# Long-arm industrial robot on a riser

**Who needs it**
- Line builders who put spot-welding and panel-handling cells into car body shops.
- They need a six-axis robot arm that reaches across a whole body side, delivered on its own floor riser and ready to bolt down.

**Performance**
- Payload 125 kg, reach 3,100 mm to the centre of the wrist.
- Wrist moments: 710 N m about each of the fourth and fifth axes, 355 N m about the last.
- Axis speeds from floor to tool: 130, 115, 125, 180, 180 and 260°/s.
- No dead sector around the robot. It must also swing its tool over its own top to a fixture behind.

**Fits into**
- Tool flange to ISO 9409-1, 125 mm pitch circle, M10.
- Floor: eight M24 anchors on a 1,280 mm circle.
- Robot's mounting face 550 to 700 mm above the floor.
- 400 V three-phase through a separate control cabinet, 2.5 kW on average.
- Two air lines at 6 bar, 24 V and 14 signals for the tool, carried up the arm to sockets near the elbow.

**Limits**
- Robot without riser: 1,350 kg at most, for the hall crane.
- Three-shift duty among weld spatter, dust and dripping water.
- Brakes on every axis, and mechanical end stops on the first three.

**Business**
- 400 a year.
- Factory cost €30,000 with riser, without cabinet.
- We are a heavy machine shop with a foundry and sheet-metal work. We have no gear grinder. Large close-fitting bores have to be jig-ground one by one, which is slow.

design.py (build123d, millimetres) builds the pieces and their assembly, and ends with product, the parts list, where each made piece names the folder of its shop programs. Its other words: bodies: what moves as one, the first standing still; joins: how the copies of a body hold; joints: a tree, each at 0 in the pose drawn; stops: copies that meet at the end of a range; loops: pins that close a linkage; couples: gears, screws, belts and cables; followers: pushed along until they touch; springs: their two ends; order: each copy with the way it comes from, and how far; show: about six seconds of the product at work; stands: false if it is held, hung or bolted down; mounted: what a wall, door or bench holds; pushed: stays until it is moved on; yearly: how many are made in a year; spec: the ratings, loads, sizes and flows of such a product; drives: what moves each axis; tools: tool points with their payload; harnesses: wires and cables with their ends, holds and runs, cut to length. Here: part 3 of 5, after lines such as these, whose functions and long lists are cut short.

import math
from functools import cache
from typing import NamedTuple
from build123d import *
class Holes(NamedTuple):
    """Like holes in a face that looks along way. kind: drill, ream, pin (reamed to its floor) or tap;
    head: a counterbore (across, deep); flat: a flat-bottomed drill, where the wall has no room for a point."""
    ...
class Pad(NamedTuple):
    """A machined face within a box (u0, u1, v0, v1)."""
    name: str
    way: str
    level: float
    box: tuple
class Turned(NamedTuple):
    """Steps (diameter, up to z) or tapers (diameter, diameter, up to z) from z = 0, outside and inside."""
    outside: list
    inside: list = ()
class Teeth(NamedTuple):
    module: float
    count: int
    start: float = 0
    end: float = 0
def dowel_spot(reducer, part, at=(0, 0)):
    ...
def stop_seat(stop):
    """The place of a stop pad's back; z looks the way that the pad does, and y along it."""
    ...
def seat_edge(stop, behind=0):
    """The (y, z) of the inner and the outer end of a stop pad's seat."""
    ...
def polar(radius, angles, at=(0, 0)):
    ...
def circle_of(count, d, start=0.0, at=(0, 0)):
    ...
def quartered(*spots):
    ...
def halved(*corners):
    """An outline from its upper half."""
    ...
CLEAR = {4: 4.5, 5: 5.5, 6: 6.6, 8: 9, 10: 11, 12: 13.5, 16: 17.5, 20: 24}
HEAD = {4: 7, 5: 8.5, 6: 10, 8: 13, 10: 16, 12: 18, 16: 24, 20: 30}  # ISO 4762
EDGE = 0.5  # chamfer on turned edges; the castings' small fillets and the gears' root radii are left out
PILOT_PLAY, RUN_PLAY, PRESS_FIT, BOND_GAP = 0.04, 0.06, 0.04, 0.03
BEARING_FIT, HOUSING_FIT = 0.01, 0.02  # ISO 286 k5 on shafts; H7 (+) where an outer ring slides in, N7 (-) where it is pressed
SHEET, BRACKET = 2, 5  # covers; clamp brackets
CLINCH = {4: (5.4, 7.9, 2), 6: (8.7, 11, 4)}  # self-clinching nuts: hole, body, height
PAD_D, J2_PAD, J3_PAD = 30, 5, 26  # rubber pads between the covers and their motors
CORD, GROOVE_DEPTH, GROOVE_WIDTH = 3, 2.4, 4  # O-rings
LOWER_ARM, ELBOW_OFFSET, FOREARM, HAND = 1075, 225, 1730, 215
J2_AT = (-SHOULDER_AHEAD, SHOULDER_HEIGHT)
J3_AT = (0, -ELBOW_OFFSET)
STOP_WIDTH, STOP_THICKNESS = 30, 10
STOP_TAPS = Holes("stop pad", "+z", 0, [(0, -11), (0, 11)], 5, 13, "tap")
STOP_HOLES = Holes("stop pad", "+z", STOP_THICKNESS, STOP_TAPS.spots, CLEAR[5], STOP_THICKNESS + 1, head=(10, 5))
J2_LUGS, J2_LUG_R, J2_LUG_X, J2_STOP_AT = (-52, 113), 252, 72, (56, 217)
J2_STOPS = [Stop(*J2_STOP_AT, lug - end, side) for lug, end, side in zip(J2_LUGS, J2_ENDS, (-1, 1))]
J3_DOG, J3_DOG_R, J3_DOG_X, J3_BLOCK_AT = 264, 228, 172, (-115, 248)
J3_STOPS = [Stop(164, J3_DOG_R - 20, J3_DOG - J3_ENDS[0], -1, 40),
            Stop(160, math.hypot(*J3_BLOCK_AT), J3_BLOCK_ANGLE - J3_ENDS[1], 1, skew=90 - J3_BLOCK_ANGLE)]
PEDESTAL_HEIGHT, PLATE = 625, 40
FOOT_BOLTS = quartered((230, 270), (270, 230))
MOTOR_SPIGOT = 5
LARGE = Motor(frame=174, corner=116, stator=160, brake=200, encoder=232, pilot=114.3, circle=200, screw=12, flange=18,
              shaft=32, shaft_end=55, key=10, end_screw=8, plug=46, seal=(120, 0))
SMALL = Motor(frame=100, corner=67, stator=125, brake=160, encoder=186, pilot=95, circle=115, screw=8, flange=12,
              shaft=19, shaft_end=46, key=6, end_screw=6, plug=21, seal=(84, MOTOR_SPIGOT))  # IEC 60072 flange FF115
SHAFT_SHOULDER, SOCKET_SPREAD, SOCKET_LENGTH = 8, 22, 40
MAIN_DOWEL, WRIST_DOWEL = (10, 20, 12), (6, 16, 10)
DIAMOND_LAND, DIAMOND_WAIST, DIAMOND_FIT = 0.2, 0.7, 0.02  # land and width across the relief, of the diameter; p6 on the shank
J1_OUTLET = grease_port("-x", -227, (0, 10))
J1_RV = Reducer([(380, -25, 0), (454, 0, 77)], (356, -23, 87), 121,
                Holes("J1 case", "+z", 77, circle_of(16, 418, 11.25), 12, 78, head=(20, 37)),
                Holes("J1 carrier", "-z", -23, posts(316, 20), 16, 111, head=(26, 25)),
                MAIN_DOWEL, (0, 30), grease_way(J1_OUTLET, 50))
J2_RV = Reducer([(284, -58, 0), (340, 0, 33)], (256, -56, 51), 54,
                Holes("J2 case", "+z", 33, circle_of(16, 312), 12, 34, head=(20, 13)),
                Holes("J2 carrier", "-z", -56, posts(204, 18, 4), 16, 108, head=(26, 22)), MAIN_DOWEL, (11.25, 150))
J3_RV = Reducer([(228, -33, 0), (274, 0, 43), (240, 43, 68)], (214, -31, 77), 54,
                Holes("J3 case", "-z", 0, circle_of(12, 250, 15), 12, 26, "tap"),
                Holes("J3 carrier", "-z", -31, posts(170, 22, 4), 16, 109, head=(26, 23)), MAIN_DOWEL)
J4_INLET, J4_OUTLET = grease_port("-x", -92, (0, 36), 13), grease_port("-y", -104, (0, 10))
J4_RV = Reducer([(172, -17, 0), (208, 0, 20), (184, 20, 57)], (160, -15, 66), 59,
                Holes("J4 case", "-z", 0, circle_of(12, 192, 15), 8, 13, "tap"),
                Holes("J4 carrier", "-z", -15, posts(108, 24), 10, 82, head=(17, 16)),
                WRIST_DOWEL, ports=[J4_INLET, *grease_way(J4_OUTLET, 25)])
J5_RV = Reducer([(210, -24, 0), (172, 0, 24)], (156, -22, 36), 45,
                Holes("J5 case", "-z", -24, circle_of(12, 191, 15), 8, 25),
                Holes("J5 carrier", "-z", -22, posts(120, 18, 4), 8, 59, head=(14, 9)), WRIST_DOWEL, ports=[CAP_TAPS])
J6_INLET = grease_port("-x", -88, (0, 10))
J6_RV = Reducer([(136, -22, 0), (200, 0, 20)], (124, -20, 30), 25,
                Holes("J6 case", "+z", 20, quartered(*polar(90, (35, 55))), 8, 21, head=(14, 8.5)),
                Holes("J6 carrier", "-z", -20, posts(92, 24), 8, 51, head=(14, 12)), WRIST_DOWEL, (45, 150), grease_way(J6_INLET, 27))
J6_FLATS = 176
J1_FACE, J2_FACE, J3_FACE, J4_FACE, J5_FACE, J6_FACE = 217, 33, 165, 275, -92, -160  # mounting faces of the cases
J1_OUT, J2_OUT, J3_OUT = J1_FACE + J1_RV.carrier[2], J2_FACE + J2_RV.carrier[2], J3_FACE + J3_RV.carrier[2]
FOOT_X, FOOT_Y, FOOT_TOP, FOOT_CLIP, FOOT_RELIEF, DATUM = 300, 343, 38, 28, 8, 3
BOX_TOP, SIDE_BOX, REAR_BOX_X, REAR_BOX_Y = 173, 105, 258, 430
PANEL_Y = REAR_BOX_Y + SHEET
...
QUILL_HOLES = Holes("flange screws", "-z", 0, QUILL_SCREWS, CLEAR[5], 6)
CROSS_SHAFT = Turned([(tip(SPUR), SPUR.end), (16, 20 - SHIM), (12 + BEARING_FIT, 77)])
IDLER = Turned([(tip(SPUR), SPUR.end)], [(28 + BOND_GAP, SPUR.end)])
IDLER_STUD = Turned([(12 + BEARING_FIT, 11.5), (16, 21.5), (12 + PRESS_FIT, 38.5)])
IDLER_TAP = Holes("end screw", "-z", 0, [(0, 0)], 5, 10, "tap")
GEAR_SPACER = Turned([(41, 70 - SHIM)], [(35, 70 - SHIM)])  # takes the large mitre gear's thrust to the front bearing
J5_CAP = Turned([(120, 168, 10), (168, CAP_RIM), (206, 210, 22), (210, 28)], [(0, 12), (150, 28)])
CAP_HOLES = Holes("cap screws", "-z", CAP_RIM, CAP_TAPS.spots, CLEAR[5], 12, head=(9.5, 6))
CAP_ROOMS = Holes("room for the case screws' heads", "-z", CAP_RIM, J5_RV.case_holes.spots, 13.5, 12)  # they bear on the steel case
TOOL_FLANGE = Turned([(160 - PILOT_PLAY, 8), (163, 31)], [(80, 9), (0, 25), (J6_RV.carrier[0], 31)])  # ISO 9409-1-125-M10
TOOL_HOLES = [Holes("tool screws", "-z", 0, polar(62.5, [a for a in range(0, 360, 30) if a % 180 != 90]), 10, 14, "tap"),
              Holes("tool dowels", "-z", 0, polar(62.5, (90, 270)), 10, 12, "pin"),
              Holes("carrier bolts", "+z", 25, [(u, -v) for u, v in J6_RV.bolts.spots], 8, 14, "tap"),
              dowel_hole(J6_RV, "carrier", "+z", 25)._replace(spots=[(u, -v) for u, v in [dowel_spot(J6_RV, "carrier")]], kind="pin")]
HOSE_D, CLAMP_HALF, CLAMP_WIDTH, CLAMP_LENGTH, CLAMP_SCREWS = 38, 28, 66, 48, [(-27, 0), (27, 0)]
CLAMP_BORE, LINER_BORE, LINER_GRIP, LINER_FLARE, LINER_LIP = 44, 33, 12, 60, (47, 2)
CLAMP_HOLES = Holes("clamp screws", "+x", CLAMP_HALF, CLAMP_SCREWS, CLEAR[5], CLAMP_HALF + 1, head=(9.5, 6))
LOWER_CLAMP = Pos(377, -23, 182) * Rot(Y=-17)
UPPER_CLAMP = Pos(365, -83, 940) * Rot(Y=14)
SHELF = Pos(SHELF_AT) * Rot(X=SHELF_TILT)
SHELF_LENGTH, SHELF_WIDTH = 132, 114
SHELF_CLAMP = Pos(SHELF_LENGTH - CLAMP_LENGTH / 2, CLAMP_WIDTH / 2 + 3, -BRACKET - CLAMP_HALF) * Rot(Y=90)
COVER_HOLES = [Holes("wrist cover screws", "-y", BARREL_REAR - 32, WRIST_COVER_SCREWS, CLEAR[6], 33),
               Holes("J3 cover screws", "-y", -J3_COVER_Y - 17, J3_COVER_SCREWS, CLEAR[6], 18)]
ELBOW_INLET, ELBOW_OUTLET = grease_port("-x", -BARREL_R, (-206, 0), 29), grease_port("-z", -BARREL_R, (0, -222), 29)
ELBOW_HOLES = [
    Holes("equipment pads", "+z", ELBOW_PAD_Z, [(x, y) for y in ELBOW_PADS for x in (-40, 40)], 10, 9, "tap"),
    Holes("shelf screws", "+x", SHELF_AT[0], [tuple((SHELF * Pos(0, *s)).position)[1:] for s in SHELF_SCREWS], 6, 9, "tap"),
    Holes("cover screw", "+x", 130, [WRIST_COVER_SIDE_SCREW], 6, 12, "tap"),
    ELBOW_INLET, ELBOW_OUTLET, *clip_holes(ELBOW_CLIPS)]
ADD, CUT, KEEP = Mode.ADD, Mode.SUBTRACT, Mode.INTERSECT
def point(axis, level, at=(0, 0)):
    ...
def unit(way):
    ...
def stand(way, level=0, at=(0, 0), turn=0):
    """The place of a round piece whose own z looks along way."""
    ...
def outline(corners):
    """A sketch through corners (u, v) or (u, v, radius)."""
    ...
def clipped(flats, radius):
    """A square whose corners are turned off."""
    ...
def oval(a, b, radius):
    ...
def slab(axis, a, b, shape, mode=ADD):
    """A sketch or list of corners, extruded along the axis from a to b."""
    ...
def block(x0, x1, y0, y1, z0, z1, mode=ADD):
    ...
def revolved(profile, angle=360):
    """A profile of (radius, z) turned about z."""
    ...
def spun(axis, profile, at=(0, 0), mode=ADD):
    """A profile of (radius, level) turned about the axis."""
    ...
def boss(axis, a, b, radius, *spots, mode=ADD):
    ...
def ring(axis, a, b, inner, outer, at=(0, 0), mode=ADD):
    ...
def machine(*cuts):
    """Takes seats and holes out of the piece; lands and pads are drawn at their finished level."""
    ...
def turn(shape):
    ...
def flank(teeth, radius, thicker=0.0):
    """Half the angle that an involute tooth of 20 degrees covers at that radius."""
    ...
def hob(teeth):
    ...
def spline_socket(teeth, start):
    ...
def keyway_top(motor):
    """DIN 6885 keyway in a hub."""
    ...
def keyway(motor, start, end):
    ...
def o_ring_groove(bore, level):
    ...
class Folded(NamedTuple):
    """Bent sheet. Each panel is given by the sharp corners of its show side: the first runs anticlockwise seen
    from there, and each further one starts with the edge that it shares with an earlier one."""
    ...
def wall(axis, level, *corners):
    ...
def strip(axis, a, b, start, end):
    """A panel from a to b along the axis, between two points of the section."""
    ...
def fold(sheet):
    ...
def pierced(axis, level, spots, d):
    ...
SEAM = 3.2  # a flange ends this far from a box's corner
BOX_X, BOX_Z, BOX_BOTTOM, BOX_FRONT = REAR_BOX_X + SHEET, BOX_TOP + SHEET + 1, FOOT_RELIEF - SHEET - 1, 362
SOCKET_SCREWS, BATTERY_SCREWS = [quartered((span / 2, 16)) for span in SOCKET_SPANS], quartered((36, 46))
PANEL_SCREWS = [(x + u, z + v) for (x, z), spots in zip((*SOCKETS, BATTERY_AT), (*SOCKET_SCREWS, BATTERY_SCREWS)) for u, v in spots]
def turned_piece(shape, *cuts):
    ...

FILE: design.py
# ======================================================================================================
# Lower arm
# ======================================================================================================
@cache
def arm_casting():
    top = (0, LOWER_ARM)
    with BuildPart() as room:
        slab("x", 0, 400, ARM_ROOM_SIDE)
        slab("y", -300, 300, ARM_ROOM_FRONT, KEEP)
        boss("x", POCKET_FLOOR - ARM_WALL, ARM_OUTER, HUB_R, mode=CUT)  # in front, the core follows the pocket's rim down into the corner
        block(POCKET_FLOOR - ARM_WALL, ARM_OUTER, 0, HUB_R, 0, HUB_R, CUT)
        boss("x", 128, POCKET_FLOOR - ARM_WALL, HUB_R - 18)
    with BuildPart() as slope:  # the lower hub's rim falls away toward the front
        slab("y", -300, 300, [(160, -104), (ARM_OUTER + 50, 320), (400, -300), (160, -300)])
        split(bisect_by=Plane((240, 0, 0), z_dir=(1, -0.13, -0.1)))
    with BuildPart() as arm:
        slab("x", ARM_INNER, ARM_OUTER, ARM_SIDE)
        boss("x", ARM_INNER, ARM_OUTER, HUB_R)
        boss("x", ARM_INNER, ARM_OUTER, TOP_HUB_R, top)
        slab("y", -300, 300, ARM_FRONT, KEEP)
        add(slope.part, mode=CUT)
        for a, b, c in (map(Vector, facet) for facet in ARM_FACETS):
            split(bisect_by=Plane(a, z_dir=(c - a).cross(b - a)))
        spun("x", [(0, 160), (186, 160), (TOP_HUB_R + 1, TOP_HUB_INNER), (0, TOP_HUB_INNER)], top, CUT)  # room for the J3 reducer
        slab("y", 100, 200, [(160, LOWER_ARM - 156), (TOP_HUB_INNER, LOWER_ARM - 124, TOP_HUB_BLEND),
                             (TOP_HUB_INNER, LOWER_ARM), (160, LOWER_ARM)], CUT)
        for a, b in (FORK[:2], FORK[2:]):
            slab("x", a, b, oval((150, 10), CRANK_AT, 42))
        # The dog and the two lugs that carry the stop pads, and the boss of the J3 grease outlet
        (heel, toe), (root, crest) = map(seat_edge, J2_STOPS)
        slab("x", J2_STOP_AT[0] - STOP_WIDTH / 2, ARM_INNER, [heel, toe, crest, root])
        slab("x", ARM_INNER, ARM_INNER + 44, [(165, 25), heel, toe, crest, root, (128, 112)])
        down, up = J3_STOPS
        slab("x", up.x - STOP_WIDTH / 2, ARM_WAIST + ARM_WALL, Pos(top) * outline(seat_edge(up) + seat_edge(up, 50)[::-1]))
        boss("x", up.x - STOP_WIDTH / 2, ARM_WAIST, J3_DOG_R + 8, top, mode=CUT)  # the elbow's dog passes here
        ear = [(15, -20), (15, 20), (-66, 20), (-134, -58), (-50, -58), (-15, -20)]
        add(Pos(0, *top) * stop_seat(down) * Solid.extrude(outline(ear).face(), (0, -8, -50)))  # leans in, to let the elbow's block pass
        boss("y", 145, J3_OUTLET.level, 12, *J3_OUTLET.spots)
        boss("x", POCKET_FLOOR, ARM_OUTER, POCKET_R, mode=CUT)
        boss("x", TOP_POCKET_FLOOR, ARM_OUTER, TOP_POCKET_R, top, mode=CUT)
        for level, at in RIM_BOSSES:
            boss("x", POCKET_FLOOR, level, 16, at)
        boss("x", ARM_OUTER - 12, BRACKET_X, 18, *ARM_BOSSES)
        for (y0, z), (y1, _) in (LOWER_BRACKET_SCREWS, UPPER_BRACKET_SCREWS):
            block(ARM_OUTER - 2, BRACKET_X, y0 - 13, y1 + 13, z - 16, z + 16)
        add(room.part, mode=CUT)
        boss("x", ARM_INNER, J2_OUT + 24, 75, mode=CUT)  # grease rooms, each with a channel toward its outlet
        slab("x", ARM_INNER, J2_OUT + 24, oval((0, 0), (0, -100), 10), CUT)
        boss("x", TOP_HUB_INNER, J3_OUT + 28, 55, top, mode=CUT)
        slab("x", TOP_HUB_INNER, J3_OUT + 28, oval(top, polar(82, [30], top)[0], 10), CUT)
        boss("y", 40, 80, 34, (200, 400), (235, 600), mode=CUT)  # core holes
        for mouth, way in ((HOSE_IN, HOSE_IN_WAY), (HOSE_OUT, HOSE_OUT_WAY)):
            add(Solid.make_cylinder(HOSE_D / 2 + 4, 140, Plane(mouth, z_dir=way).offset(-70)), mode=CUT)
    return arm.part


STOP_SEATS = [stop_seat(stop) for stop in J2_STOPS] + [Pos(0, 0, LOWER_ARM) * stop_seat(stop) for stop in J3_STOPS[::-1]]


def make_lower_arm():
    with BuildPart() as arm:
        add(arm_casting())
        machine(*ARM_CUTS, *ARM_HOLES)
        with Locations(STOP_SEATS):
            machine(STOP_TAPS)
    return arm.part


def on_clamp(clamp, across, along):
    """A point of the face that a clamp stands on."""
    return (clamp * Pos(-CLAMP_HALF, across, along)).position


def arm_bracket(clamp, screws, far, knee, *legs):
    """A strap screwed to the arm from far to knee, which goes on through legs (along the hose) under the clamp."""
    x, y = BRACKET_X + BRACKET, clamp.position.Y
    a, b = y - CLAMP_WIDTH / 2 - 3, y + CLAMP_WIDTH / 2 + 3
    line = [(x, knee), *[(p.X, p.Z) for p in (on_clamp(clamp, 0, along) for along in legs)]]
    low, high = sorted((far, knee))
    return Folded(BRACKET, BRACKET, [wall("x", x, (a, low), (b, low), (b, high), (a, high)), *[strip("y", a, b, p, q) for p, q in zip(line, line[1:])]],
                  [*pierced("x", x, screws, 7), *[(on_clamp(clamp, *s), 5) for s in CLAMP_SCREWS]])


def lower_bracket_sheet():
    return arm_bracket(LOWER_CLAMP, LOWER_BRACKET_SCREWS, 256, 220, 29, -CLAMP_LENGTH / 2)


def upper_bracket_sheet():
    a, b = on_clamp(UPPER_CLAMP, 0, 0), on_clamp(UPPER_CLAMP, 0, 1)
    knee = a.Z + (BRACKET_X + BRACKET - a.X) * (b.Z - a.Z) / (b.X - a.X)
    return arm_bracket(UPPER_CLAMP, UPPER_BRACKET_SCREWS, 830, knee, CLAMP_LENGTH / 2)


def make_lower_bracket():
    with BuildPart() as bracket:
        fold(lower_bracket_sheet())
    return bracket.part


def make_upper_bracket():
    with BuildPart() as bracket:
        fold(upper_bracket_sheet())
    return bracket.part


def make_clamp_half():
    with BuildPart() as half:
        block(0, CLAMP_HALF, -CLAMP_WIDTH / 2, CLAMP_WIDTH / 2, -CLAMP_LENGTH / 2, CLAMP_LENGTH / 2)
        boss("z", -CLAMP_LENGTH / 2, CLAMP_LENGTH / 2, CLAMP_BORE / 2, mode=CUT)
        machine(CLAMP_HOLES)
    return half.part


# ======================================================================================================
# Elbow and forearm
# ======================================================================================================
@cache
def elbow_casting():
    with BuildPart() as web:  # carries the forearm's moment from the barrel into the ring
        slab("x", 48, 140, [(-180, 57), (-180, -280), (-150, -332), (-105, -338), (-34, -200), (-34, -70), (-95, -34), (WEB_Y, -34), (WEB_Y, 57)])
        slab("z", -ELBOW_OFFSET, -34, [(48, WEB_Y), (WEB_RIB_X, WEB_Y, WEB_BLEND), (WEB_RIB_X, -34), (48, -34)], CUT)  # leaves the rib
        slab("y", -180, -34, [(48, -273), (80, -273, WEB_BLEND), (ELBOW_RING_X + 5, -340), (48, -340)], CUT)  # the foot runs out along the ring
        boss("y", WEB_Y, WEB_Y + WEB_BLEND, WEB_RELIEF / 2, *WEB_SCREWS, mode=CUT)
        slab("z", -273, -116, [(-60, -170), (60, -170), (60, WEB_Y), (-20, WEB_Y)])
        boss("x", 48, 140, 143, J3_AT, mode=CUT)
        boss("x", -60, 48, 156, J3_AT, mode=CUT)
    with BuildPart() as dog:  # of the J3 stop, relieved for the reducer's case
        trailing, leading = (polar(ELBOW_RING_R - 16, [a], J3_AT) + polar(J3_DOG_R, [b], J3_AT)
                             for a, b in ((J3_DOG - 26, J3_DOG - 10), (J3_DOG, J3_DOG)))
        slab("x", ELBOW_RING_X + 5, J3_DOG_X, trailing + leading[::-1])
        boss("x", J3_FACE - 2, J3_DOG_X, ELBOW_RING_R + 4, J3_AT, mode=CUT)
    with BuildPart() as housing:
        add(web.part)
        boss("y", BARREL_FRONT, BARREL_REAR, BARREL_R)
        waist = [(BARREL_R + 1, -230), (BARREL_R - 4, -222), (BARREL_R - 4, -194), (BARREL_R + 1, -189)]  # between the two pads
        add(stand("+y", turn=-140) * revolved(waist, 110), mode=CUT)
        spun("x", [(0, ELBOW_RING_X), (150, ELBOW_RING_X), (150, 140), (ELBOW_RING_R, 140), (ELBOW_RING_R, J3_FACE), (0, J3_FACE)], J3_AT)
        slab("x", ELBOW_RING_X + 5, 146, [(-180, -20), (-180, -280), (-90, -300), (-30, -70), (-115, -20)])  # cheek from the ring to the barrel
        slab("x", -60, 138, [(-180, -20), (-180, -273), (-164, -273), (-164, -20)])  # apron in front of the J3 motor
        slab("x", -60, 138, [(-180, -130), (-186, -130), (-180, -200)])
        block(112, 138, -190, -180, -156, -40)
        slab("x", -60, 78, [(-180, -273), (-132, -333), (-132, -354), (-152, -354), (-152, -364), (-J3_COVER_Y, -364),
                            (-J3_COVER_Y, -330), (-164, -268)])
        boss("z", -354, -322, APRON_BOSS_R, *APRON_BOSSES)
        block(90, 142, -196, -170, -284, -262)
        slab("x", ELBOW_RING_X + 5, 162, [(-150, -270), (-150, -332), (-105, -338), (-100, -300)])  # lug for an adjustable J3 stop
        slab("x", ELBOW_RING_X + 5, 142, [(-180, -280), (-150, -332), (-140, -280)])
        add(dog.part)
        slab("x", -124, -60, [(-180, -195), (-266, -222), (-264, -268), (-175, -357), (-125, -360), (-164, -273), (-164, -195)])  # buffer lug
        slab("x", 140, 160, [(J3_AT[0] + y, J3_AT[1] + z) for y, z in ((10, 150), (14, 165), (50, 158), (52, 140))])  # zero mark
        slab("x", 146, J3_FACE - 1, [(-90, -63, 12), (-60, -53, 12), (-44, -80), (-78, -96)])
        for y in ELBOW_PADS:
            slab("z", 100, ELBOW_PAD_Z, oval((-40, y), (40, y), 12))
        for x, y, z, r in ((95, -239, 115, 14), (75, -211, 125, 17), (112, -183, 112, 14)):
            boss("z", 40, z, r, (x, y))
        boss("y", -245, -200, 14, (-118, 76), (-139, 29))
        block(135, J3_FACE - 1, -180, J3_BLOCK_AT[0], -23, 57)  # block of the J3 stop
        block(115, 140, -180, BARREL_REAR - 2, -23, 57)
        slab("x", 120, SHELF_AT[0], [(-180, 57), (-215, 48), (-253, 18), (-253, 8), (-215, 32), (-180, 40)])
        block(120, SHELF_AT[0], -252, -212, -34, 14)  # pad for the shelf
        for x, z in WRIST_COVER_SCREWS:
            slab("y", BARREL_REAR - 32, BARREL_REAR, oval((x, z), (x * 0.65, z * 0.65), 11))
        # Motor wall and gear room
        boss("y", BARREL_REAR, WRIST_MOTOR_Y - 4, 75)
        for x, z in WRIST_MOTOR_AT.values():
            slab("y", BARREL_REAR - 14, WRIST_MOTOR_Y, [(x + u, z + v, 10) for u, v in quartered((50, 50))])
        block(100, 130, BARREL_REAR - 2, -138, 60, 84)
        block(-106, -60, -180, -163, -196, -166)
        boss("y", BARREL_FRONT, BARREL_REAR - 14, GEAR_ROOM_R, mode=CUT)
        boss("y", BARREL_FRONT, BARREL_REAR - 14, 12, *PLATE_SCREWS)
        boss("y", WHEEL_Y["J6"] - 24, BARREL_REAR - 14, PINION_WAY / 2 + 3, WRIST_MOTOR_AT["J6"], mode=CUT)
        boss("y", BARREL_FRONT, BARREL_REAR, 60, mode=CUT)
        boss("y", BARREL_FRONT, WRIST_MOTOR_Y, 31.5, *WRIST_MOTOR_AT.values(), mode=CUT)
        boss("y", BARREL_REAR, BARREL_REAR + 15, 17, mode=CUT)
    return housing.part


def make_elbow_housing():
    with BuildPart() as housing:
        add(elbow_casting())
        machine(*ELBOW_CUTS, *ELBOW_HOLES, *COVER_HOLES)
        with Locations(BUFFER):
            machine(BUFFER_TAP)
    return housing.part


def make_bearing_plate():
    return turned_piece(BEARING_PLATE, PLATE_HOLES)


def wheel_teeth(axis):
    return WRIST_WHEEL[axis]._replace(start=WHEEL_START[axis], end=WHEEL_START[axis] + WHEEL_WIDTH)


def pinion_teeth(axis):
    return WRIST_PINION[axis]._replace(start=WRIST_PINIONS[axis].outside[0][1], end=PINION_END[axis])


def length_of(shape):
    return shape.outside[-1][-1]


def wrist_wheel(axis):
    with BuildPart() as wheel:
        turn(WRIST_WHEELS[axis])
        hob(wheel_teeth(axis))
        spline_socket(SPLINE[axis], length_of(WRIST_WHEELS[axis]) - SOCKET_DEPTH)
    return wheel.part


def wrist_pinion(axis):
    with BuildPart() as pinion:
        turn(WRIST_PINIONS[axis])
        hob(pinion_teeth(axis))
        keyway(SMALL, 0, PINION_END[axis])
    return pinion.part


def spline_stub(axis):
    with BuildPart() as stub:
        turn(STUBS[axis])
        hob(SPLINE[axis])
    return stub.part


def coupling(axis):
    with BuildPart() as sleeve:
        turn(COUPLINGS[axis])
        spline_socket(SPLINE[axis], 0)
    return sleeve.part


def stub_y(axis):
    """Tip of a drive tube's rear stub, in its wheel."""
    return WHEEL_Y[axis] + WHEEL_START[axis] - length_of(WRIST_WHEELS[axis]) + SOCKET_DEPTH - END_FLOAT


def tube_length(axis):
    front = SOCKET_Y[axis] - FOREARM + SOCKET_DEPTH + (COLLAR + END_FLOAT) * (axis == "J4")
    return stub_y(axis) - SOCKET_DEPTH - COLLAR - front


def steady_screws(axis):
    """The places of the set screws in a drive tube, from its rear end."""
    rear = stub_y(axis) - SOCKET_DEPTH - COLLAR + FOREARM
    return [Rot(Z=angle) * stand("+x", STEADY_TOP[axis], (0, rear - y)) for y in STEADY_Y.get(axis, ()) for angle in (0, 120, 240)]


def drive_tube(axis):
    d, thickness = DRIVE_TUBE[axis]
    with BuildPart() as tube:
        ring("z", 0, tube_length(axis), d / 2 - thickness, TUBE_D[axis] / 2)
        for place in steady_screws(axis):
            with Locations(place):
                machine(STEADY_TAP)
    return tube.part


def make_j4_wheel():
    return wrist_wheel("J4")


def make_j5_wheel():
    return wrist_wheel("J5")


def make_j6_wheel():
    return wrist_wheel("J6")


def make_j4_pinion():
    return wrist_pinion("J4")


def make_j5_pinion():
    return wrist_pinion("J5")


def make_j6_pinion():
    return wrist_pinion("J6")


def make_j4_stub():
    return spline_stub("J4")


def make_j5_stub():
    return spline_stub("J5")


def make_j6_stub():
    return spline_stub("J6")


def make_j5_coupling():
    return coupling("J5")


def make_j6_coupling():
    return coupling("J6")


def make_j4_tube():
    return drive_tube("J4")


def make_j5_tube():
    return drive_tube("J5")


def make_j6_tube():
    return drive_tube("J6")


def make_steady_bush():
    return turned_piece(STEADY_BUSHES["J5"])


def make_outer_steady_bush():
    return turned_piece(STEADY_BUSHES["J4"])

@cache
def forearm_casting():
    end, back, bore, root_bore = FOREARM_END, TIP_BACK.level, TUBE_R - TUBE_WALL, TUBE_R - ROOT_WALL
    with BuildPart() as forearm:
        spun("y", [(85, BARREL_FRONT), (ROOT_R, BARREL_FRONT), (ROOT_R, ROOT_Y + 3), (ROOT_R - 3, ROOT_Y), (100, ROOT_Y), (TUBE_R, ROOT_Y - 70),
                   (TUBE_R, end + 81), (TIP_NECK_R, back + 3), (TIP_NECK_R, back), (TIP_R, back), (TIP_R, end), (77, end), (77, back),
                   (bore, end + 81), (bore, WALL_TAPER[1]), (root_bore, WALL_TAPER[0]), (root_bore, ROOT_Y - 66), (85, ROOT_Y + 10)])
        boss("y", TUBE_GUIDE.level, TUBE_GUIDE.floor, bore + 6)
        for y in FOREARM_PADS:
            slab("z", bore + 1, FOREARM_PAD_Z, oval((-25, y), (25, y), 12))
            boss("z", bore - 2, bore + 1, 12, (-25, y), (25, y))
    return forearm.part


def make_forearm():
    with BuildPart() as forearm:
        add(forearm_casting())
        machine(*FOREARM_CUTS, *FOREARM_HOLES)
    return forearm.part


def wrist_cover_sheet():
    front, rear, top, left, eave, right, hem = BARREL_REAR, USER_Y, 123, -218, -157, 132, -128
    b = rear - SEAM
    return Folded(SHEET, 1, [
        wall("z", top, (eave, front), (right, front), (right, rear), (eave, rear)),
        wall("x", right, (front, top), (b, top), (b, 57), (-134, 57), (-134, 61), (front, 61)),
        strip("y", -110, b, (right, 57), (113, -21)),
        strip("y", front + SEAM, b, (eave, top), (left, 76)),
        wall("x", left, (front + SEAM, 76), (b, 76), (b, hem), (front, hem), (front, 72), (front + SEAM, 72)),
        wall("y", front, (left, 72), (left, hem), (eave, hem), (eave, top - 4), (left + 3, 74), (left + 3, 72)),
        wall("y", rear, (eave + SEAM, top), (right - SEAM, top), (right - SEAM, 57), (110, -21), (40, -100), (40, hem), (left + 2, hem),
             (left + 2, 73), (eave + SEAM, top - 3))],
        [*pierced("y", front, WRIST_COVER_SCREWS, CLINCH[6][0]), *pierced("x", right, [WRIST_COVER_SIDE_SCREW], 7),
         *pierced("y", rear, USER_PORTS, 20.5)])


def j3_cover_sheet():
    end, mouth, bottom, top, side = -220, 68, -403, -225, J3_COVER_Y
    return Folded(SHEET, 1, [
        wall("z", bottom, (end, -side), (end, side), (mouth, side), (mouth, -side)),
        strip("y", SEAM - side, side - SEAM, (mouth, bottom), (mouth, -345)),
        strip("y", SEAM - side, side - SEAM, (end, bottom), (end, top + 50)),
        strip("x", end + SEAM, mouth - SEAM, (-side, bottom), (-side, top)),
        strip("x", end + SEAM, mouth - SEAM, (side, bottom), (side, top + 50))],
        pierced("y", -side, J3_COVER_SCREWS, CLINCH[6][0]))


def shelf_sheet():
    return Folded(BRACKET, BRACKET, [
        wall("z", 0, (BRACKET, 0), (SHELF_LENGTH, 0), (SHELF_LENGTH, SHELF_WIDTH - 14), (20, SHELF_WIDTH), (BRACKET, SHELF_WIDTH)),
        wall("x", BRACKET, (0, 0), (SHELF_WIDTH, 0), (SHELF_WIDTH, 54), (0, 26))],
        [*pierced("x", BRACKET, SHELF_SCREWS, 7), *[(on_clamp(SHELF_CLAMP, *s) + (0, 0, BRACKET), 5) for s in CLAMP_SCREWS]])


def make_wrist_motor_cover():
    with BuildPart() as cover:
        fold(wrist_cover_sheet())
    return cover.part


def make_j3_cover():
    with BuildPart() as cover:
        fold(j3_cover_sheet())
    return cover.part


def make_shelf():
    with BuildPart() as shelf:
        fold(shelf_sheet())
    return shelf.part


# ======================================================================================================
# Wrist
# ======================================================================================================
@cache
def body_casting():
    with BuildPart() as neck:
        slab("x", -70, 70, halved((COLLAR_FRONT, 68), (144, 51), (81, 51), (58, 43), (0, NOSE_R)))
        boss("x", -70, 70, NOSE_R)
        spun("y", [(0, -50), (66, -50), (66, 40), (55, 95), (55, 131), (67, COLLAR_FRONT), (0, COLLAR_FRONT)], mode=KEEP)
        slab("z", -70, 70, [(NECK_LEFT, -50), (NECK_RIGHT, -50), (NECK_RIGHT, 112), (70, 160), (70, 200), (-70, 200), (-70, 160), (NECK_LEFT, 100)], KEEP)
    with BuildPart() as body:
        add(neck.part)
        spun("y", [(0, COLLAR_FRONT), (86, COLLAR_FRONT), (91, COLLAR_REAR - 4), (91, COLLAR_REAR), (0, COLLAR_REAR)])
        slab("x", -95, 95, halved((COLLAR_REAR, 38), (COLLAR_REAR - 8, 45), (COLLAR_FRONT + 3, 45)))  # pads for the tool's dress pack
        spun("x", [(0, DISC_X), (DISC_R, DISC_X), (DISC_R, -55), (DISC_R - 3, -53), (DISC_R - 3, -43), (76, -35), (0, -35)])
        spun("y", [(0, 54), (29, 54), (34, 64), (37, 78), (35, 90), (0, 90)], (12, 13))  # swelling behind the large mitre gear
        spun("x", [(0, 44), (11, 44), (8, NECK_RIGHT + 2), (0, NECK_RIGHT + 2)], (102, 16))
        boss("x", DISC_X, SUPPORT_X - SUPPORT_LIP, 32, mode=CUT)  # gear room
        boss("y", 0, 112, 33, mode=CUT)
        boss("y", 130, COLLAR_REAR, 33, mode=CUT)
    return body.part


def make_wrist_body():
    with BuildPart() as body:
        add(body_casting())
        machine(*BODY_CUTS, J5_OUTLET)
    return body.part


@cache
def tilt_casting():
    back = J6_FACE + 16
    with BuildPart() as case:
        slab("x", CASE_LEFT, CASE_RIGHT, CASE_SIDE)
        chamfer(case.faces().sort_by(Axis.X)[0].edges(), 6)
    with BuildPart() as housing:
        slab("y", J6_SEAT, back, clipped(J6_FLATS, 100))
        block(J5_FACE + 1, CASE_RIGHT - 2, J6_SEAT, back, -72, 72)
        boss("y", back, J6_FACE + 33, 76)
        boss("x", J5_FACE, J5_FACE + 24, 105)
        block(J5_FACE + 1, J5_FACE + 24, J6_SEAT, -60, -72, 72)
        slab("z", -56, 56, [(J5_FACE + 24, back), (J5_FACE + 24, -96), (-40, J6_FACE + 33), (-40, back)])  # gusset
        boss("x", DISC_X - 3, DISC_X, DISC_R + 3, mode=CUT)
        add(case.part)
        slab("x", CASE_LEFT, CASE_RIGHT - 10, halved((-100, 61), (back, 70)))
        slab("x", -30, CASE_LEFT, oval((CROSS_Y, 0), (-125, 0), 30))  # room for the last mitre pair
        slab("x", CASE_FLOOR + 3, CASE_RIGHT, oval((0, 0), (CROSS_Y, 0), 42), CUT)
        boss("x", -23, MITRE_SEAT, 23, (CROSS_Y, 0), mode=CUT)
        boss("y", J6_SEAT, CROSS_Y, 22, mode=CUT)
    return housing.part


def make_tilting_housing():
    with BuildPart() as housing:
        add(tilt_casting())
        machine(*TILT_CUTS, J6_OUTLET)
    return housing.part


COVER_X = CASE_RIGHT + 0.8 * GASKET
SIDE_COVER_CUTS = [Pad("joint face", "-x", COVER_X, (-148, 57, -61, 61)),
                   Holes("cover screws", "+x", COVER_X + SIDE_COVER, COVER_SCREWS, CLEAR[5], SIDE_COVER + 1, head=(9.5, 6))]


@cache
def side_cover_casting():
    with BuildPart() as cover:
        slab("x", COVER_X, COVER_X + SIDE_COVER, CASE_SIDE)
        chamfer(cover.faces().sort_by(Axis.X)[-1].edges(), 2)
        slab("x", COVER_X, COVER_X + 6, oval((0, 0), (CROSS_Y, 0), 40), CUT)
    return cover.part


def make_side_cover():
    with BuildPart() as cover:
        add(side_cover_casting())
        machine(*SIDE_COVER_CUTS)
    return cover.part


def make_side_gasket():
    with BuildPart() as gasket:
        slab("x", 0, GASKET, CASE_SIDE)
        slab("x", 0, GASKET, oval((0, 0), (CROSS_Y, 0), 42), CUT)
        boss("x", 0, GASKET, CLEAR[5] / 2, *COVER_SCREWS, mode=CUT)
    return gasket.part


def end_flat(shape):
    """The flat that drives a large mitre gear."""
    block(GEAR_FLAT, 30, -30, 30, length_of(shape) - GEAR_SEAT, length_of(shape), CUT)


def pin_hole(shape):
    """The cross hole that drives a small mitre gear."""
    return Holes("cross pin", "+x", 7, [(0, length_of(shape) + SHAFT_END - MITRE_PIN)], PIN_D, 15)


def make_j5_shaft():
    with BuildPart() as shaft:
        turn(J5_SHAFT)
        hob(SPLINE["J5"])
        end_flat(J5_SHAFT)
    return shaft.part


def make_j6_shaft():
    with BuildPart() as shaft:
        turn(J6_SHAFT)
        hob(SPLINE["J6"])
        machine(pin_hole(J6_SHAFT))
    return shaft.part


def make_j6_shaft_spacer():
    return turned_piece(J6_SHAFT_SPACER)


def make_cross_shaft():
    with BuildPart() as shaft:
        turn(CROSS_SHAFT)
        hob(SPUR)
        machine(pin_hole(CROSS_SHAFT))
    return shaft.part


def make_idler():
    with BuildPart() as idler:
        turn(IDLER)
        hob(SPUR)
    return idler.part


def make_idler_stud():
    return turned_piece(IDLER_STUD, IDLER_TAP)


def make_gear_spacer():
    return turned_piece(GEAR_SPACER)


def make_quill():
    return turned_piece(QUILL, QUILL_HOLES)


def make_quill_shim():
    with BuildPart() as shim:
        ring("z", 0, SHIM, 20.5, QUILL.outside[0][0] / 2)
        boss("z", 0, SHIM, QUILL_HOLES.d / 2, *QUILL_SCREWS, mode=CUT)
    return shim.part


def make_j6_case_shim():
    (spigot, *_), (flange, *_) = J6_RV.case
    with BuildPart() as shim:
        slab("z", 0, SHIM, clipped(J6_FLATS, flange / 2))
        boss("z", 0, SHIM, spigot / 2 + 0.5, mode=CUT)
        boss("z", 0, SHIM, CLEAR[8] / 2, *J6_RV.case_holes.spots, mode=CUT)
        boss("z", 0, SHIM, CLEAR[WRIST_DOWEL[0]] / 2, dowel_spot(J6_RV, "case"), mode=CUT)
    return shim.part


def make_j5_cap():
    return turned_piece(J5_CAP, CAP_HOLES, CAP_ROOMS, J5_INLET)


def make_tool_flange():
    return turned_piece(TOOL_FLANGE, *TOOL_HOLES)


# ======================================================================================================
# Bought parts
# ======================================================================================================
def hex_socket(flats, top, depth):
    slab("z", top - depth, top, circle_of(6, flats / math.cos(math.pi / 6)), CUT)


@cache
def make_screw(standard, d, length):
    """ISO 4762 cap screw, ISO 7380 button screw or ISO 4026 set screw."""
    shank = [(0, -length), (d / 2 - 0.6, -length), (d / 2, 0.6 - length), (d / 2, 0)]
    key = {4: 3, 5: 4, 6: 5, 8: 6, 10: 8, 12: 10, 16: 14, 20: 17}[d]
    with BuildPart() as screw:
        if standard == "ISO4762":
            spun("z", [*shank, (HEAD[d] / 2, 0), (HEAD[d] / 2, 0.9 * d), (HEAD[d] / 2 - 0.1 * d, d), (0, d)])
            hex_socket(key, d, 0.55 * d)
        elif standard == "ISO7380":
            spun("z", [*shank, (0.875 * d, 0), (0.875 * d, 0.08 * d), (0.72 * d, 0.32 * d), (0.41 * d, 0.55 * d), (0, 0.55 * d)])
            hex_socket(key - 1, 0.55 * d, 0.35 * d)
        else:
            spun("z", [*shank, (0, 0)])
            hex_socket(d / 2, 0, 0.39 * min(length, 12))
    return screw.part


def make_dowel(d, length, puller=0):
    with BuildPart() as dowel:
        spun("z", [(0, 0), (0.4 * d, 0), (d / 2, 0.1 * d), (d / 2, length - 0.1 * d), (0.4 * d, length), (0, length)])
        if puller:
            machine(Holes("puller thread", "+z", length, [(0, 0)], puller, 18, "tap"))
    return dowel.part


def make_diamond_pin(d, length, depth):
    """Its round shank ends under the casting's face; the head bears on two lands that look along y."""
    head, shank, lead, neck = (d - RUN_PLAY) / 2, (d + DIAMOND_FIT) / 2, 0.1 * d, depth - EDGE
    land, waist = DIAMOND_LAND * d / 2, DIAMOND_WAIST * d / 2
    apex = math.sqrt(head ** 2 - land ** 2) / (1 - land / waist)
    with BuildPart() as pin:
        spun("z", [(0, neck), (head, neck), (head, length - lead), (head - lead, length), (0, length)])
        slab("z", neck, length, [(waist, 0), (0, apex), (-waist, 0), (0, -apex)], KEEP)
        spun("z", [(0, 0), (shank - lead, 0), (shank, lead), (shank, neck), (0, neck)])
    return pin.part


def make_stud():
    with BuildPart() as stud:
        boss("z", -30, 0, 3)
    return stud.part


def make_nut(d=6, corners=11.5, height=EARTH_NUT):
    with BuildPart() as nut:
        slab("z", 0, height, circle_of(6, corners, 30))
        boss("z", 0, height, d / 2, mode=CUT)
    return nut.part


def make_stop_pad(length):
    with BuildPart() as pad:
        slab("z", 0, STOP_THICKNESS, [(u, v, 2) for u, v in quartered((STOP_WIDTH / 2, length / 2))])
        machine(STOP_HOLES)
    return pad.part


def make_clinch_nut(d):
    hole, body, height = CLINCH[d]
    with BuildPart() as nut:
        spun("z", [(d / 2, -0.9), (hole / 2, -0.9), (hole / 2, 0), (body / 2, 0), (body / 2, height), (d / 2, height)])
    return nut.part


def make_cover_pad(height):
    with BuildPart() as pad:
        boss("z", -height, 0, PAD_D / 2)
    return pad.part


def make_grease_nipple():
    with BuildPart() as nipple:
        spun("z", [(0, -7), (5, -7), (5, 0), (3, 5), (2.2, 8), (3.2, 10), (2, 12), (0, 12)])
        slab("z", 0, 4, circle_of(6, 12.7))
    return nipple.part


@cache
def make_o_ring(bore):
    with BuildPart() as seal:
        Torus((bore + CORD) / 2, CORD / 2)
    return seal.part


def make_lip_seal(bore, outside, width):
    r, rim = bore / 2, outside / 2 + 0.1
    with BuildPart() as seal:
        spun("z", [(r + 1, 0), (rim, 0), (rim, width), (rim - 1.5, width), (rim - 1.5, 1.5), (r + 2.5, 1.5), (r + 2, width - 1), (r - 0.2, width - 2)])
    return seal.part


def make_crush_bush():
    """z = 0 is the tube's end, and the spigot points up."""
    bore, spigot = STOP_BAR_D / 2 - 0.3, CRUSH_D / 2 - CRUSH_WALL + 0.4
    with BuildPart() as bush:
        ring("z", -CRUSH_PAD, 0, bore, CRUSH_D / 2)
        ring("z", 0, CRUSH_BUSH - CRUSH_PAD, bore, spigot)
    return bush.part


def make_trunnion_bush():
    with BuildPart() as bush:
        spun("z", [(20, -BUSH_FLANGE), (26, -BUSH_FLANGE), (26, 0), (23, 0), (23, BUSH_LENGTH - BUSH_FLANGE), (20, BUSH_LENGTH - BUSH_FLANGE)])
    return bush.part


@cache
def make_bearing(bore, outside, width):
    r, rise, gap = (bore + outside) / 4, (outside - bore) / 16, 0.02
    race = [(r - rise, 0), (r - rise, 0.3 * width), (r + rise, width / 2), (r - rise, 0.7 * width), (r - rise, width)]
    with BuildPart() as outer:
        spun("z", [(outside / 2, width), (outside / 2, 0), *[(u + gap, z) for u, z in race]])
    with BuildPart() as inner:
        spun("z", [(bore / 2, width), (bore / 2, 0), *[(u - gap, z) for u, z in race]])
    return outer.part, inner.part


def main_bearings(reducer, play):
    """The carrier's outside, with a ridge for each of the two angular-contact bearings."""
    r, low, high = reducer.carrier[0] / 2 + play, reducer.carrier[1], reducer.carrier[2]
    ridges = [p for z in (low + 8, max(step[2] for step in reducer.case) - 8) for p in ((r, z - 4), (r + 3, z), (r, z + 4))]
    return [(0, low - 50 * (play > 0)), (r, low - 50 * (play > 0)), *ridges, (r, high), (0, high)]


def case_way(reducer):
    """The way that the case's mounting face looks."""
    return "+z" if reducer is J5_RV else "-z"


def dowel_socket(reducer, part, way, level):
    d, length, depth = reducer.dowel
    return Holes("dowel", way, level, [dowel_spot(reducer, part)], d + PILOT_PLAY, length - depth + 1)


def make_reducer_case(reducer, flats=0, closed=False):
    holes = reducer.case_holes
    with BuildPart() as case:
        for d, start, end in reducer.case:
            boss("z", start, end, (d - PILOT_PLAY) / 2)
        if flats:
            block(-flats / 2, flats / 2, -flats / 2, flats / 2, -100, 100, KEEP)
        spun("z", main_bearings(reducer, 0.03), mode=CUT)
        if closed:  # end wall that centres the input shaft, with a way to each carrier bolt
            end, bolts = reducer.case[0][1], reducer.bolts
            ring("z", end, bolts.level - 0.1, reducer.bore / 2, reducer.carrier[0] / 2 + 1)
            boss("z", end, bolts.level, bolts.head[0] / 2, *bolts.spots, mode=CUT)
        machine(holes if holes.kind == "tap" else holes._replace(d=CLEAR[holes.d]), dowel_socket(reducer, "case", case_way(reducer), 0), *reducer.ports)
    return case.part


def seal_of(reducer):
    """Bore of the O-ring in a carrier's face: inside the bolts where their heads are dry, else round them."""
    return {J1_RV.bolts.name: 288, J4_RV.bolts.name: 82}.get(reducer.bolts.name, reducer.carrier[0] - 14)


def make_reducer_carrier(reducer, lip=(), *cuts, groove=()):
    with BuildPart() as carrier:
        spun("z", main_bearings(reducer, -PILOT_PLAY / 2))
        boss("z", -100, 100, reducer.bore / 2, mode=CUT)
        if lip:
            ring("z", lip[1], lip[2], lip[0] / 2, reducer.bore / 2)
        if groove:  # bearing of the input shaft
            boss("z", groove[0] - 0.05, groove[1] + 0.05, reducer.bore / 2 + 2.55, mode=CUT)
        o_ring_groove(seal_of(reducer), reducer.carrier[2])
        machine(reducer.bolts._replace(d=CLEAR[reducer.bolts.d]), dowel_socket(reducer, "carrier", "+z", reducer.carrier[2]), *cuts)
    return carrier.part


SLEEVE_TAPS = Holes("wheel screws", "+z", 0, WHEEL_SCREWS, 8, 12, "tap")


def make_j1_input():
    with BuildPart() as sleeve:
        ring("z", -60, SLEEVE_BEARING_Z + 16 - WHEEL_Z, 52, (SLEEVE_D + SLEEVE_FIT) / 2)
        chamfer(sleeve.faces().sort_by(Axis.Z)[-1].edges(), 1)
        ring("z", -12, 0, 52, 81)
        machine(SLEEVE_TAPS)
    return sleeve.part


INPUT_BORE = LARGE.shaft_end - SHAFT_SHOULDER + 3  # depth of the bore in an input gear
INPUT_WEB = 12


def make_input_gear(length):
    with BuildPart() as gear:
        turn(Turned([(52, length)], [(LARGE.shaft, INPUT_BORE), (CLEAR[8], INPUT_BORE + INPUT_WEB), (20, length)]))
        keyway(LARGE, 0, INPUT_BORE)
    return gear.part


def make_j4_input():
    with BuildPart() as sleeve:
        turn(Turned([(58.9, 50), (64, 58), (58.9, 106.9)], [(39, SOCKET_DEPTH), (47, 106.9)]))
        spline_socket(SPLINE["J4"], 0)
    return sleeve.part


J5_INPUT = Turned([(44, 4), (50, 12), (44, 72 - SHIM), (34 + PRESS_FIT, 72 + GEAR_SEAT)])
J6_INPUT = Turned([(24, 4), (30, 12), (24, 58), (12 + BEARING_FIT, 58 + MITRE_SEAT - SHAFT_END)])


def make_j5_input():
    with BuildPart() as shaft:
        turn(J5_INPUT)
        end_flat(J5_INPUT)
    return shaft.part


def make_gear_pin():
    with BuildPart() as pin:
        r = (PIN_D + PRESS_FIT) / 2
        spun("x", halved((0, 10), (r - 0.3, 10), (r, 9)), (0, MITRE_PIN))
    return pin.part


@cache
def make_mitre_gear(teeth, face, bore, hub, back, pinned=False):
    """The apex is the origin, and the hub lies toward +z."""
    m, r = teeth.module, teeth.module * teeth.count / 2
    toe, lean = 1 - face / (r * math.sqrt(2)), math.sqrt(0.5)
    crown, root = (r + m * lean, r - m * lean), (r - 1.6 * m * lean, r + 1.6 * m * lean)
    spur = Teeth(m, teeth.count / lean)  # the like spur gear on the back cone
    gap = [Vector(*polar(r + h * m * lean, [180 / teeth.count + side * (180 / teeth.count - flank(spur, r / lean + h * m) / lean)])[0], r - h * m * lean)
           for side in (-1, 1) for h in (-1.25, -0.5, 0.3, 1.15)[::side]]
    back_cone = Vector(*polar(lean, [180 / teeth.count])[0], lean)
    with BuildPart() as gear:
        spun("z", [(0, root[1] * toe), (root[0] * toe, root[1] * toe), (crown[0] * toe, crown[1] * toe), crown, root,
                   (hub / 2, root[1]), (hub / 2, back - 1), (bore / 2 + 2, back), (0, back)])
        cutter = Solid.make_loft([Wire.make_polygon([p * (reach * r / lean / p.dot(back_cone)) for p in gap]) for reach in (toe - 0.1, 1.05)], True)
        add([Rot(Z=360 * k / teeth.count) * cutter for k in range(teeth.count)], mode=CUT)
        with BuildPart(mode=CUT):
            boss("z", 0, back, bore / 2)
            if pinned:
                boss("x", -hub, hub, PIN_D / 2, (0, MITRE_PIN))
            else:
                block(GEAR_FLAT + BOND_GAP, 30, -30, 30, 0, back - 1, CUT)
    return gear.part


def socket_mouth(motor, side):
    """Power (side -1) and encoder (side 1) sockets lie on the motor's +y face and open toward its flange."""
    return Vector(side * SOCKET_SPREAD, motor.frame / 2 + (motor.plug if side < 0 else SMALL.plug) / 2 + 3, SOCKET_LENGTH - motor.brake)


def motor_seal(place, motor):
    return place * Pos(0, 0, motor.seal[1] - GROOVE_DEPTH / 2) * make_o_ring(motor.seal[0])


@cache
def make_motor(motor):
    """Stator, rotor, brake and encoder."""
    half, bore, journal = motor.frame / 2, motor.frame / 4, motor.shaft / 2 + 4
    screws = circle_of(4, motor.circle, 45)
    with BuildPart() as stator:
        slab("z", -motor.flange, 0, clipped(motor.frame, motor.corner))
        slab("z", -motor.stator, -motor.flange, clipped(motor.frame, motor.corner))
        boss("z", -motor.stator, -motor.flange, motor.corner - motor.circle / 2 + motor.screw, *circle_of(4, 2 * motor.corner, 45), mode=CUT)
        boss("z", 0, MOTOR_SPIGOT, (motor.pilot - PILOT_PLAY) / 2)
        boss("z", -motor.flange, 0, CLEAR[motor.screw] / 2, *screws, mode=CUT)
        boss("z", 12 - motor.stator, -motor.flange, bore + 0.5, mode=CUT)
        boss("z", -motor.stator, MOTOR_SPIGOT, journal + 0.03, mode=CUT)
        o_ring_groove(*motor.seal)
    with BuildPart() as rotor:
        boss("z", -motor.brake - 12, SHAFT_SHOULDER, journal)
        boss("z", 12.1 - motor.stator, -motor.flange - 0.1, bore)
        boss("z", SHAFT_SHOULDER, motor.shaft_end, motor.shaft / 2)
        block(0, keyway_top(motor) - 0.3, -motor.key / 2, motor.key / 2, SHAFT_SHOULDER + 4, motor.shaft_end - 3)
        machine(shaft_tap(motor))
    with BuildPart() as brake:
        boss("z", -motor.brake, -motor.stator, half - 3)
        for side in (-1, 1):
            x, y, z = socket_mouth(motor, side)
            block(x - 9, x + 9, half - 12, y, -motor.brake, 20 - motor.brake)
            boss("z", -motor.brake, z, motor.plug / 2 - 1 if side < 0 else 9.5, (x, y))
        boss("z", -motor.brake, -motor.stator, journal + 0.5, mode=CUT)
    with BuildPart() as encoder:
        spun("z", [(0, -motor.encoder), (36, -motor.encoder), (42, -motor.brake), (journal + 0.5, -motor.brake),
                   (journal + 0.5, -motor.brake - 14), (0, -motor.brake - 14)])
    return stator.part, rotor.part, brake.part, encoder.part


def shaft_tap(motor):
    return Holes("shaft end", "+z", motor.shaft_end, [(0, 0)], motor.end_screw, 20, "tap")


def make_socket(span):
    """Panel housing with its insert; z = 0 is the panel's outside."""
    half = span / 2
    with BuildPart() as socket:
        slab("z", 0, 4, [(u, v, 4) for u, v in quartered((half + 5.5, 22))])
        slab("z", 4, 28, [(u, v, 4) for u, v in quartered((half - 5.5, 21))])
        slab("z", -10, 0, quartered((half - 10.5, 18)))
        slab("z", 12, 28, quartered((half - 12.5, 17)), CUT)
        boss("z", 0, 4, CLEAR[4] / 2, *quartered((half, 16)), mode=CUT)
    return socket.part


def make_battery_box():
    with BuildPart() as box:
        slab("z", 0, 4, [(u, v, 5) for u, v in quartered((43, 53))])
        slab("z", 4, 14, [(u, v, 5) for u, v in quartered((39, 39))])
        block(-37, 37, -37, 37, -58, 0)
        boss("z", 0, 4, CLEAR[4] / 2, *BATTERY_SCREWS, mode=CUT)
    return box.part


BULKHEAD = 16  # length of the M20 x 1.5 thread behind a panel


def make_bulkhead(nose, bore, passage=0):
    """Push-in air union or round socket; z = 0 is the panel's outside."""
    with BuildPart() as bulkhead:
        boss("z", -BULKHEAD, 0, 10)
        slab("z", 0, 5, circle_of(6, 27.7))
        boss("z", 5, 22, nose / 2)
        boss("z", 8, 22, bore / 2, mode=CUT)
        if passage:
            boss("z", -BULKHEAD, 8, passage / 2, mode=CUT)
    return bulkhead.part

def make_lock_nut():
    with BuildPart() as nut:
        slab("z", -SHEET - 4, -SHEET, circle_of(6, 27.7))
        boss("z", -SHEET - 4, -SHEET, 10, mode=CUT)
    return nut.part


def make_clip(clip):
    """Hinged, lined clip; z = 0 is the face that it stands on, and the cable runs along x."""
    with BuildPart() as piece:
        boss("z", -8, 0, 3)
        slab("z", 0, clip.out, circle_of(6, 11.5))
        boss("x", -8, 8, clip.bore / 2 + 3, (0, clip.out))
        boss("x", -8, 8, clip.bore / 2, (0, clip.out), mode=CUT)
    return piece.part


def make_clamp_liner():
    r, seat, face = LINER_BORE / 2, CLAMP_BORE / 2 + 0.4, CLAMP_LENGTH / 2
    lip, end = LINER_LIP[0] / 2, face + LINER_LIP[1]
    mouth = r + LINER_FLARE - math.sqrt(LINER_FLARE ** 2 - (end - LINER_GRIP / 2) ** 2)
    with BuildPart() as liner:
        with BuildSketch(Plane.XZ):
            with BuildLine():
                Polyline(halved((mouth, end), (lip, end), (lip, face), (seat, face)))
                Line((r, -LINER_GRIP / 2), (r, LINER_GRIP / 2))
                for side in (1, -1):
                    TangentArc((r, side * LINER_GRIP / 2), (mouth, side * end), tangent=(0, side))
            make_face()
        revolve(axis=Axis.Z)
    return liner.part


def make_buffer():
    with BuildPart() as buffer:
        spun("z", [(0, -10), (4, -10), (4, 0), (15, 0), (15, 8), (13, 10), (0, 10)])
    return buffer.part


def make_grommet(bore):
    r = GROMMET_D / 2 + 1
    with BuildPart() as grommet:
        spun("z", [(bore / 2, -DECK), (r, -DECK), (r, 0), (bore / 2, 0)])
    return grommet.part


# ======================================================================================================
# Places
# ======================================================================================================
BASE = Pos(0, 0, PEDESTAL_HEIGHT)
SHOULDER = BASE * Pos(0, *J2_AT)
ELBOW = SHOULDER * Pos(0, 0, LOWER_ARM + ELBOW_OFFSET)
WRIST = ELBOW * Pos(0, -FOREARM, 0)
BALANCER = BASE * Pos(BALANCER_X, *TRUNNION) * Rot(X=90 - BALANCER_TILT)
EYE = BALANCER * Pos(0, 0, EYE_Z)
REDUCERS = {"J1": J1_RV, "J2": J2_RV, "J3": J3_RV, "J4": J4_RV, "J5": J5_RV, "J6": J6_RV}
JOINT = {"J1": BASE * stand("+z", J1_FACE), "J2": SHOULDER * stand("+x", J2_FACE), "J3": ELBOW * stand("+x", J3_FACE, J3_AT),
         "J4": WRIST * stand("-y", J4_FACE), "J5": WRIST * stand("+x", J5_FACE), "J6": WRIST * stand("-y", J6_FACE)}


def meshed(wheel, pinion, bearing, turn=0):
    """The turn at which a pinion, lying toward bearing, meshes with a wheel that has that turn."""
    return bearing + 180 + 180 / pinion.count + (bearing - turn) * wheel.count / pinion.count


MOTORS = {"J1": LARGE, "J2": LARGE, "J3": LARGE, "J4": SMALL, "J5": SMALL, "J6": SMALL}
MAIN_AXES, WRIST_AXES = ("J1", "J2", "J3"), ("J4", "J5", "J6")
MOTOR_FACE = {"J1": BASE * stand("-z", J1_MOTOR_Z, J1_MOTOR_AT), "J2": SHOULDER * stand("+x", J2_MOTOR_X),
              "J3": ELBOW * stand("+x", J3_MOTOR_X, J3_AT), **{a: ELBOW * stand("-y", WRIST_MOTOR_Y, WRIST_MOTOR_AT[a]) for a in WRIST_AXES}}
STATOR = {a: MOTOR_FACE[a] * Rot(Z=turn) for a, turn in zip(MOTORS, (90, -90, 180, 90, 180, 90))}
ROTOR = {**MOTOR_FACE, "J1": MOTOR_FACE["J1"] * Rot(Z=-meshed(J1_WHEEL, J1_PINION, J1_MOTOR_ANGLE)),
         **{a: MOTOR_FACE[a] * Rot(Z=meshed(WRIST_WHEEL[a], WRIST_PINION[a], WRIST_MOTOR_ANGLE[a])) for a in WRIST_AXES}}
PINION = {a: place * Pos(0, 0, SHAFT_SHOULDER) for a, place in ROTOR.items()}
LARGE_HALF, SMALL_HALF = 180 / LARGE_MITRE.count, 180 / SMALL_MITRE.count
SMALL_MITRES = [WRIST * stand("+y"), *[WRIST * stand("+x", 0, (y, 0), SMALL_HALF) for y in (0, CROSS_Y)], WRIST * stand("-y", CROSS_Y)]
IDLER_TOP = WRIST * stand("+x", SPUR_X + SPUR.end, (IDLER_Y, 0))
CLAMPS = [SHOULDER * LOWER_CLAMP, SHOULDER * UPPER_CLAMP, ELBOW * SHELF * SHELF_CLAMP]
EARTHS = [BASE * stand("-y", PANEL_Y - SHEET, EARTH_AT), BASE * stand("+y", EARTH_BOSS_Y, EARTH_AT)]
QUILLS = [WRIST * stand("-x", CASE_FLOOR + 5, (y, 0)) for y in (0, CROSS_Y)]
CRUSH_TUBES = [BASE * stand(way, side * CRUSH_X, STOP_BARS[0]) for way, side in (("+x", 1), ("-x", -1))]
STOP_BAR_ENDS = [BASE * stand(way, side * REAR_BOX_X, at) for way, side in (("+x", 1), ("-x", -1)) for at in STOP_BARS]
PIPE = JOINT["J1"] * Pos(0, 0, J1_RV.carrier[1] - PIPE_FLANGE)
CAP = WRIST * stand("+x", J5_FACE + J5_RV.case[0][1] - length_of(J5_CAP))
BEARING_PLATE_AT = ELBOW * stand("+y", BARREL_FRONT - PLATE_SPIGOT)
TUBE_Y = {a: stub_y(a) - SOCKET_DEPTH - COLLAR for a in WRIST_AXES}


def on(frame, way, level, spots):
    return [frame * stand(way, level, at) for at in spots]


def into(frame, holes):
    """Screws in these holes, their heads in the counterbores."""
    return [place * Pos(0, 0, -holes.head[1] if holes.head else 0) for place in on(frame, holes.way, holes.level, holes.spots)]


BULKHEADS = on(BASE, "+y", PANEL_Y, AIR_INLETS) + on(ELBOW, "+y", USER_Y, USER_PORTS)
CLIPS = {name: (f"{name.capitalize()} clip-1", frame * Plane(point(*clip[:3]), x_dir=clip.along, z_dir=unit(clip.way)).location, clip)
         for frame, clips in ((BASE, BASE_CLIPS | TURRET_CLIPS), (ELBOW, ELBOW_CLIPS)) for name, clip in clips.items()}


def clip_at(name):
    return CLIPS[name][1] * make_clip(CLIPS[name][2])


def dowels(*axes):
    """For each reducer, the dowel under its case and the one over its carrier; x looks away from the axis."""
    places = []
    for axis in axes:
        reducer = REDUCERS[axis]
        depth = reducer.dowel[2]
        faces = (("case", case_way(reducer), 0), ("carrier", "+z", reducer.carrier[2]))
        places += [JOINT[axis] * stand("+z", level, dowel_spot(reducer, part), angle) * stand(way) * stand("-z", depth)
                   for (part, way, level), angle in zip(faces, reducer.dowel_angles)]
    return places


GREASE = {  # inlet and outlet of each grease room: body, frame, port
    "J1": (("turret", BASE, J1_INLET), ("base", JOINT["J1"], J1_OUTLET)),
    "J2": (("turret", MOTOR_FACE["J2"], J2_INLET), ("lower arm", SHOULDER, J2_OUTLET)),
    "J3": (("elbow", MOTOR_FACE["J3"], J3_INLET), ("lower arm", SHOULDER, J3_OUTLET)),
    "gear room": (("elbow", ELBOW, ELBOW_INLET), ("elbow", ELBOW, ELBOW_OUTLET)),
    "J4": (("elbow", JOINT["J4"], J4_INLET), ("elbow", JOINT["J4"], J4_OUTLET)),
    "J5": (("hand", CAP, J5_INLET), ("wrist", WRIST, J5_OUTLET)),
    "J6": (("hand", JOINT["J6"], J6_INLET), ("hand", WRIST, J6_OUTLET))}
INLETS, OUTLETS = ([into(*ends[k][1:])[0] for ends in GREASE.values()] for k in (0, 1))


def motor_screws(*axes):
    return [p for a in axes for p in on(MOTOR_FACE[a], "-z", -MOTORS[a].flange, circle_of(4, MOTORS[a].circle, 45))]


# Cap screws are of grade 12.9. Every screw goes in with threadlocker, and flange sealant
# closes the reducers' case faces, the J6 case shim, the adapters, the J5 cap and the grease plugs; neither is listed
CAP_SCREW, BUTTON, SET_SCREW = "ISO4762", "ISO7380", "ISO4026"
SCREWS = {
    "Foot bolt": (CAP_SCREW, 20, 70, "base", on(BASE, "+z", FOOT_TOP - SPOTFACE + 3, FOOT_BOLTS)),
    "Stop bar screw": (CAP_SCREW, 12, 25, "base", [end * Pos(0, 0, STOP_WASHER) for end in STOP_BAR_ENDS]),
    "Stop dog screw": (CAP_SCREW, 12, 60, "turret", into(BASE, DOG_HOLES)),
    "Rim screw": (BUTTON, 5, 12, "base", on(BASE, "+y", PANEL_Y, RIM_TAPS.spots)),
    "Box screw": (BUTTON, 6, 12, "base", on(BASE, "+x", BOX_X, BOX_SCREWS) + on(BASE, "-x", -BOX_X, BOX_SCREWS)),
    "Hatch screw": (BUTTON, 6, 12, "base", on(BASE, "-x", -FOOT_X - SHEET, HATCH_SCREWS)),
    "Panel screw": (CAP_SCREW, 4, 8, "base", on(BASE, "+y", PANEL_Y + 4, PANEL_SCREWS)),
    "Earth screw": (CAP_SCREW, 6, 20, "base", on(BASE, "+y", PANEL_Y, [EARTH_AT])),
    "J1 case screw": (CAP_SCREW, 12, 60, "base", into(JOINT["J1"], J1_RV.case_holes)),
    "J1 carrier bolt": (CAP_SCREW, 16, 110, "turret", into(JOINT["J1"], J1_RV.bolts)),
    "Wheel screw": (CAP_SCREW, 8, 25, "J1 wheel", into(BASE * Pos(0, 0, WHEEL_Z), WHEEL_HOLES)),
    "Pipe screw": (CAP_SCREW, 6, 16, "turret", into(PIPE, PIPE_HOLES)),
    "J1 pinion screw": (CAP_SCREW, 8, 30, "J1 rotor", [PINION["J1"] * Pos(0, 0, J1_PINION_BLANK.inside[0][1] + 3)]),
    "J1 motor screw": (CAP_SCREW, 12, 35, "turret", motor_screws("J1")),
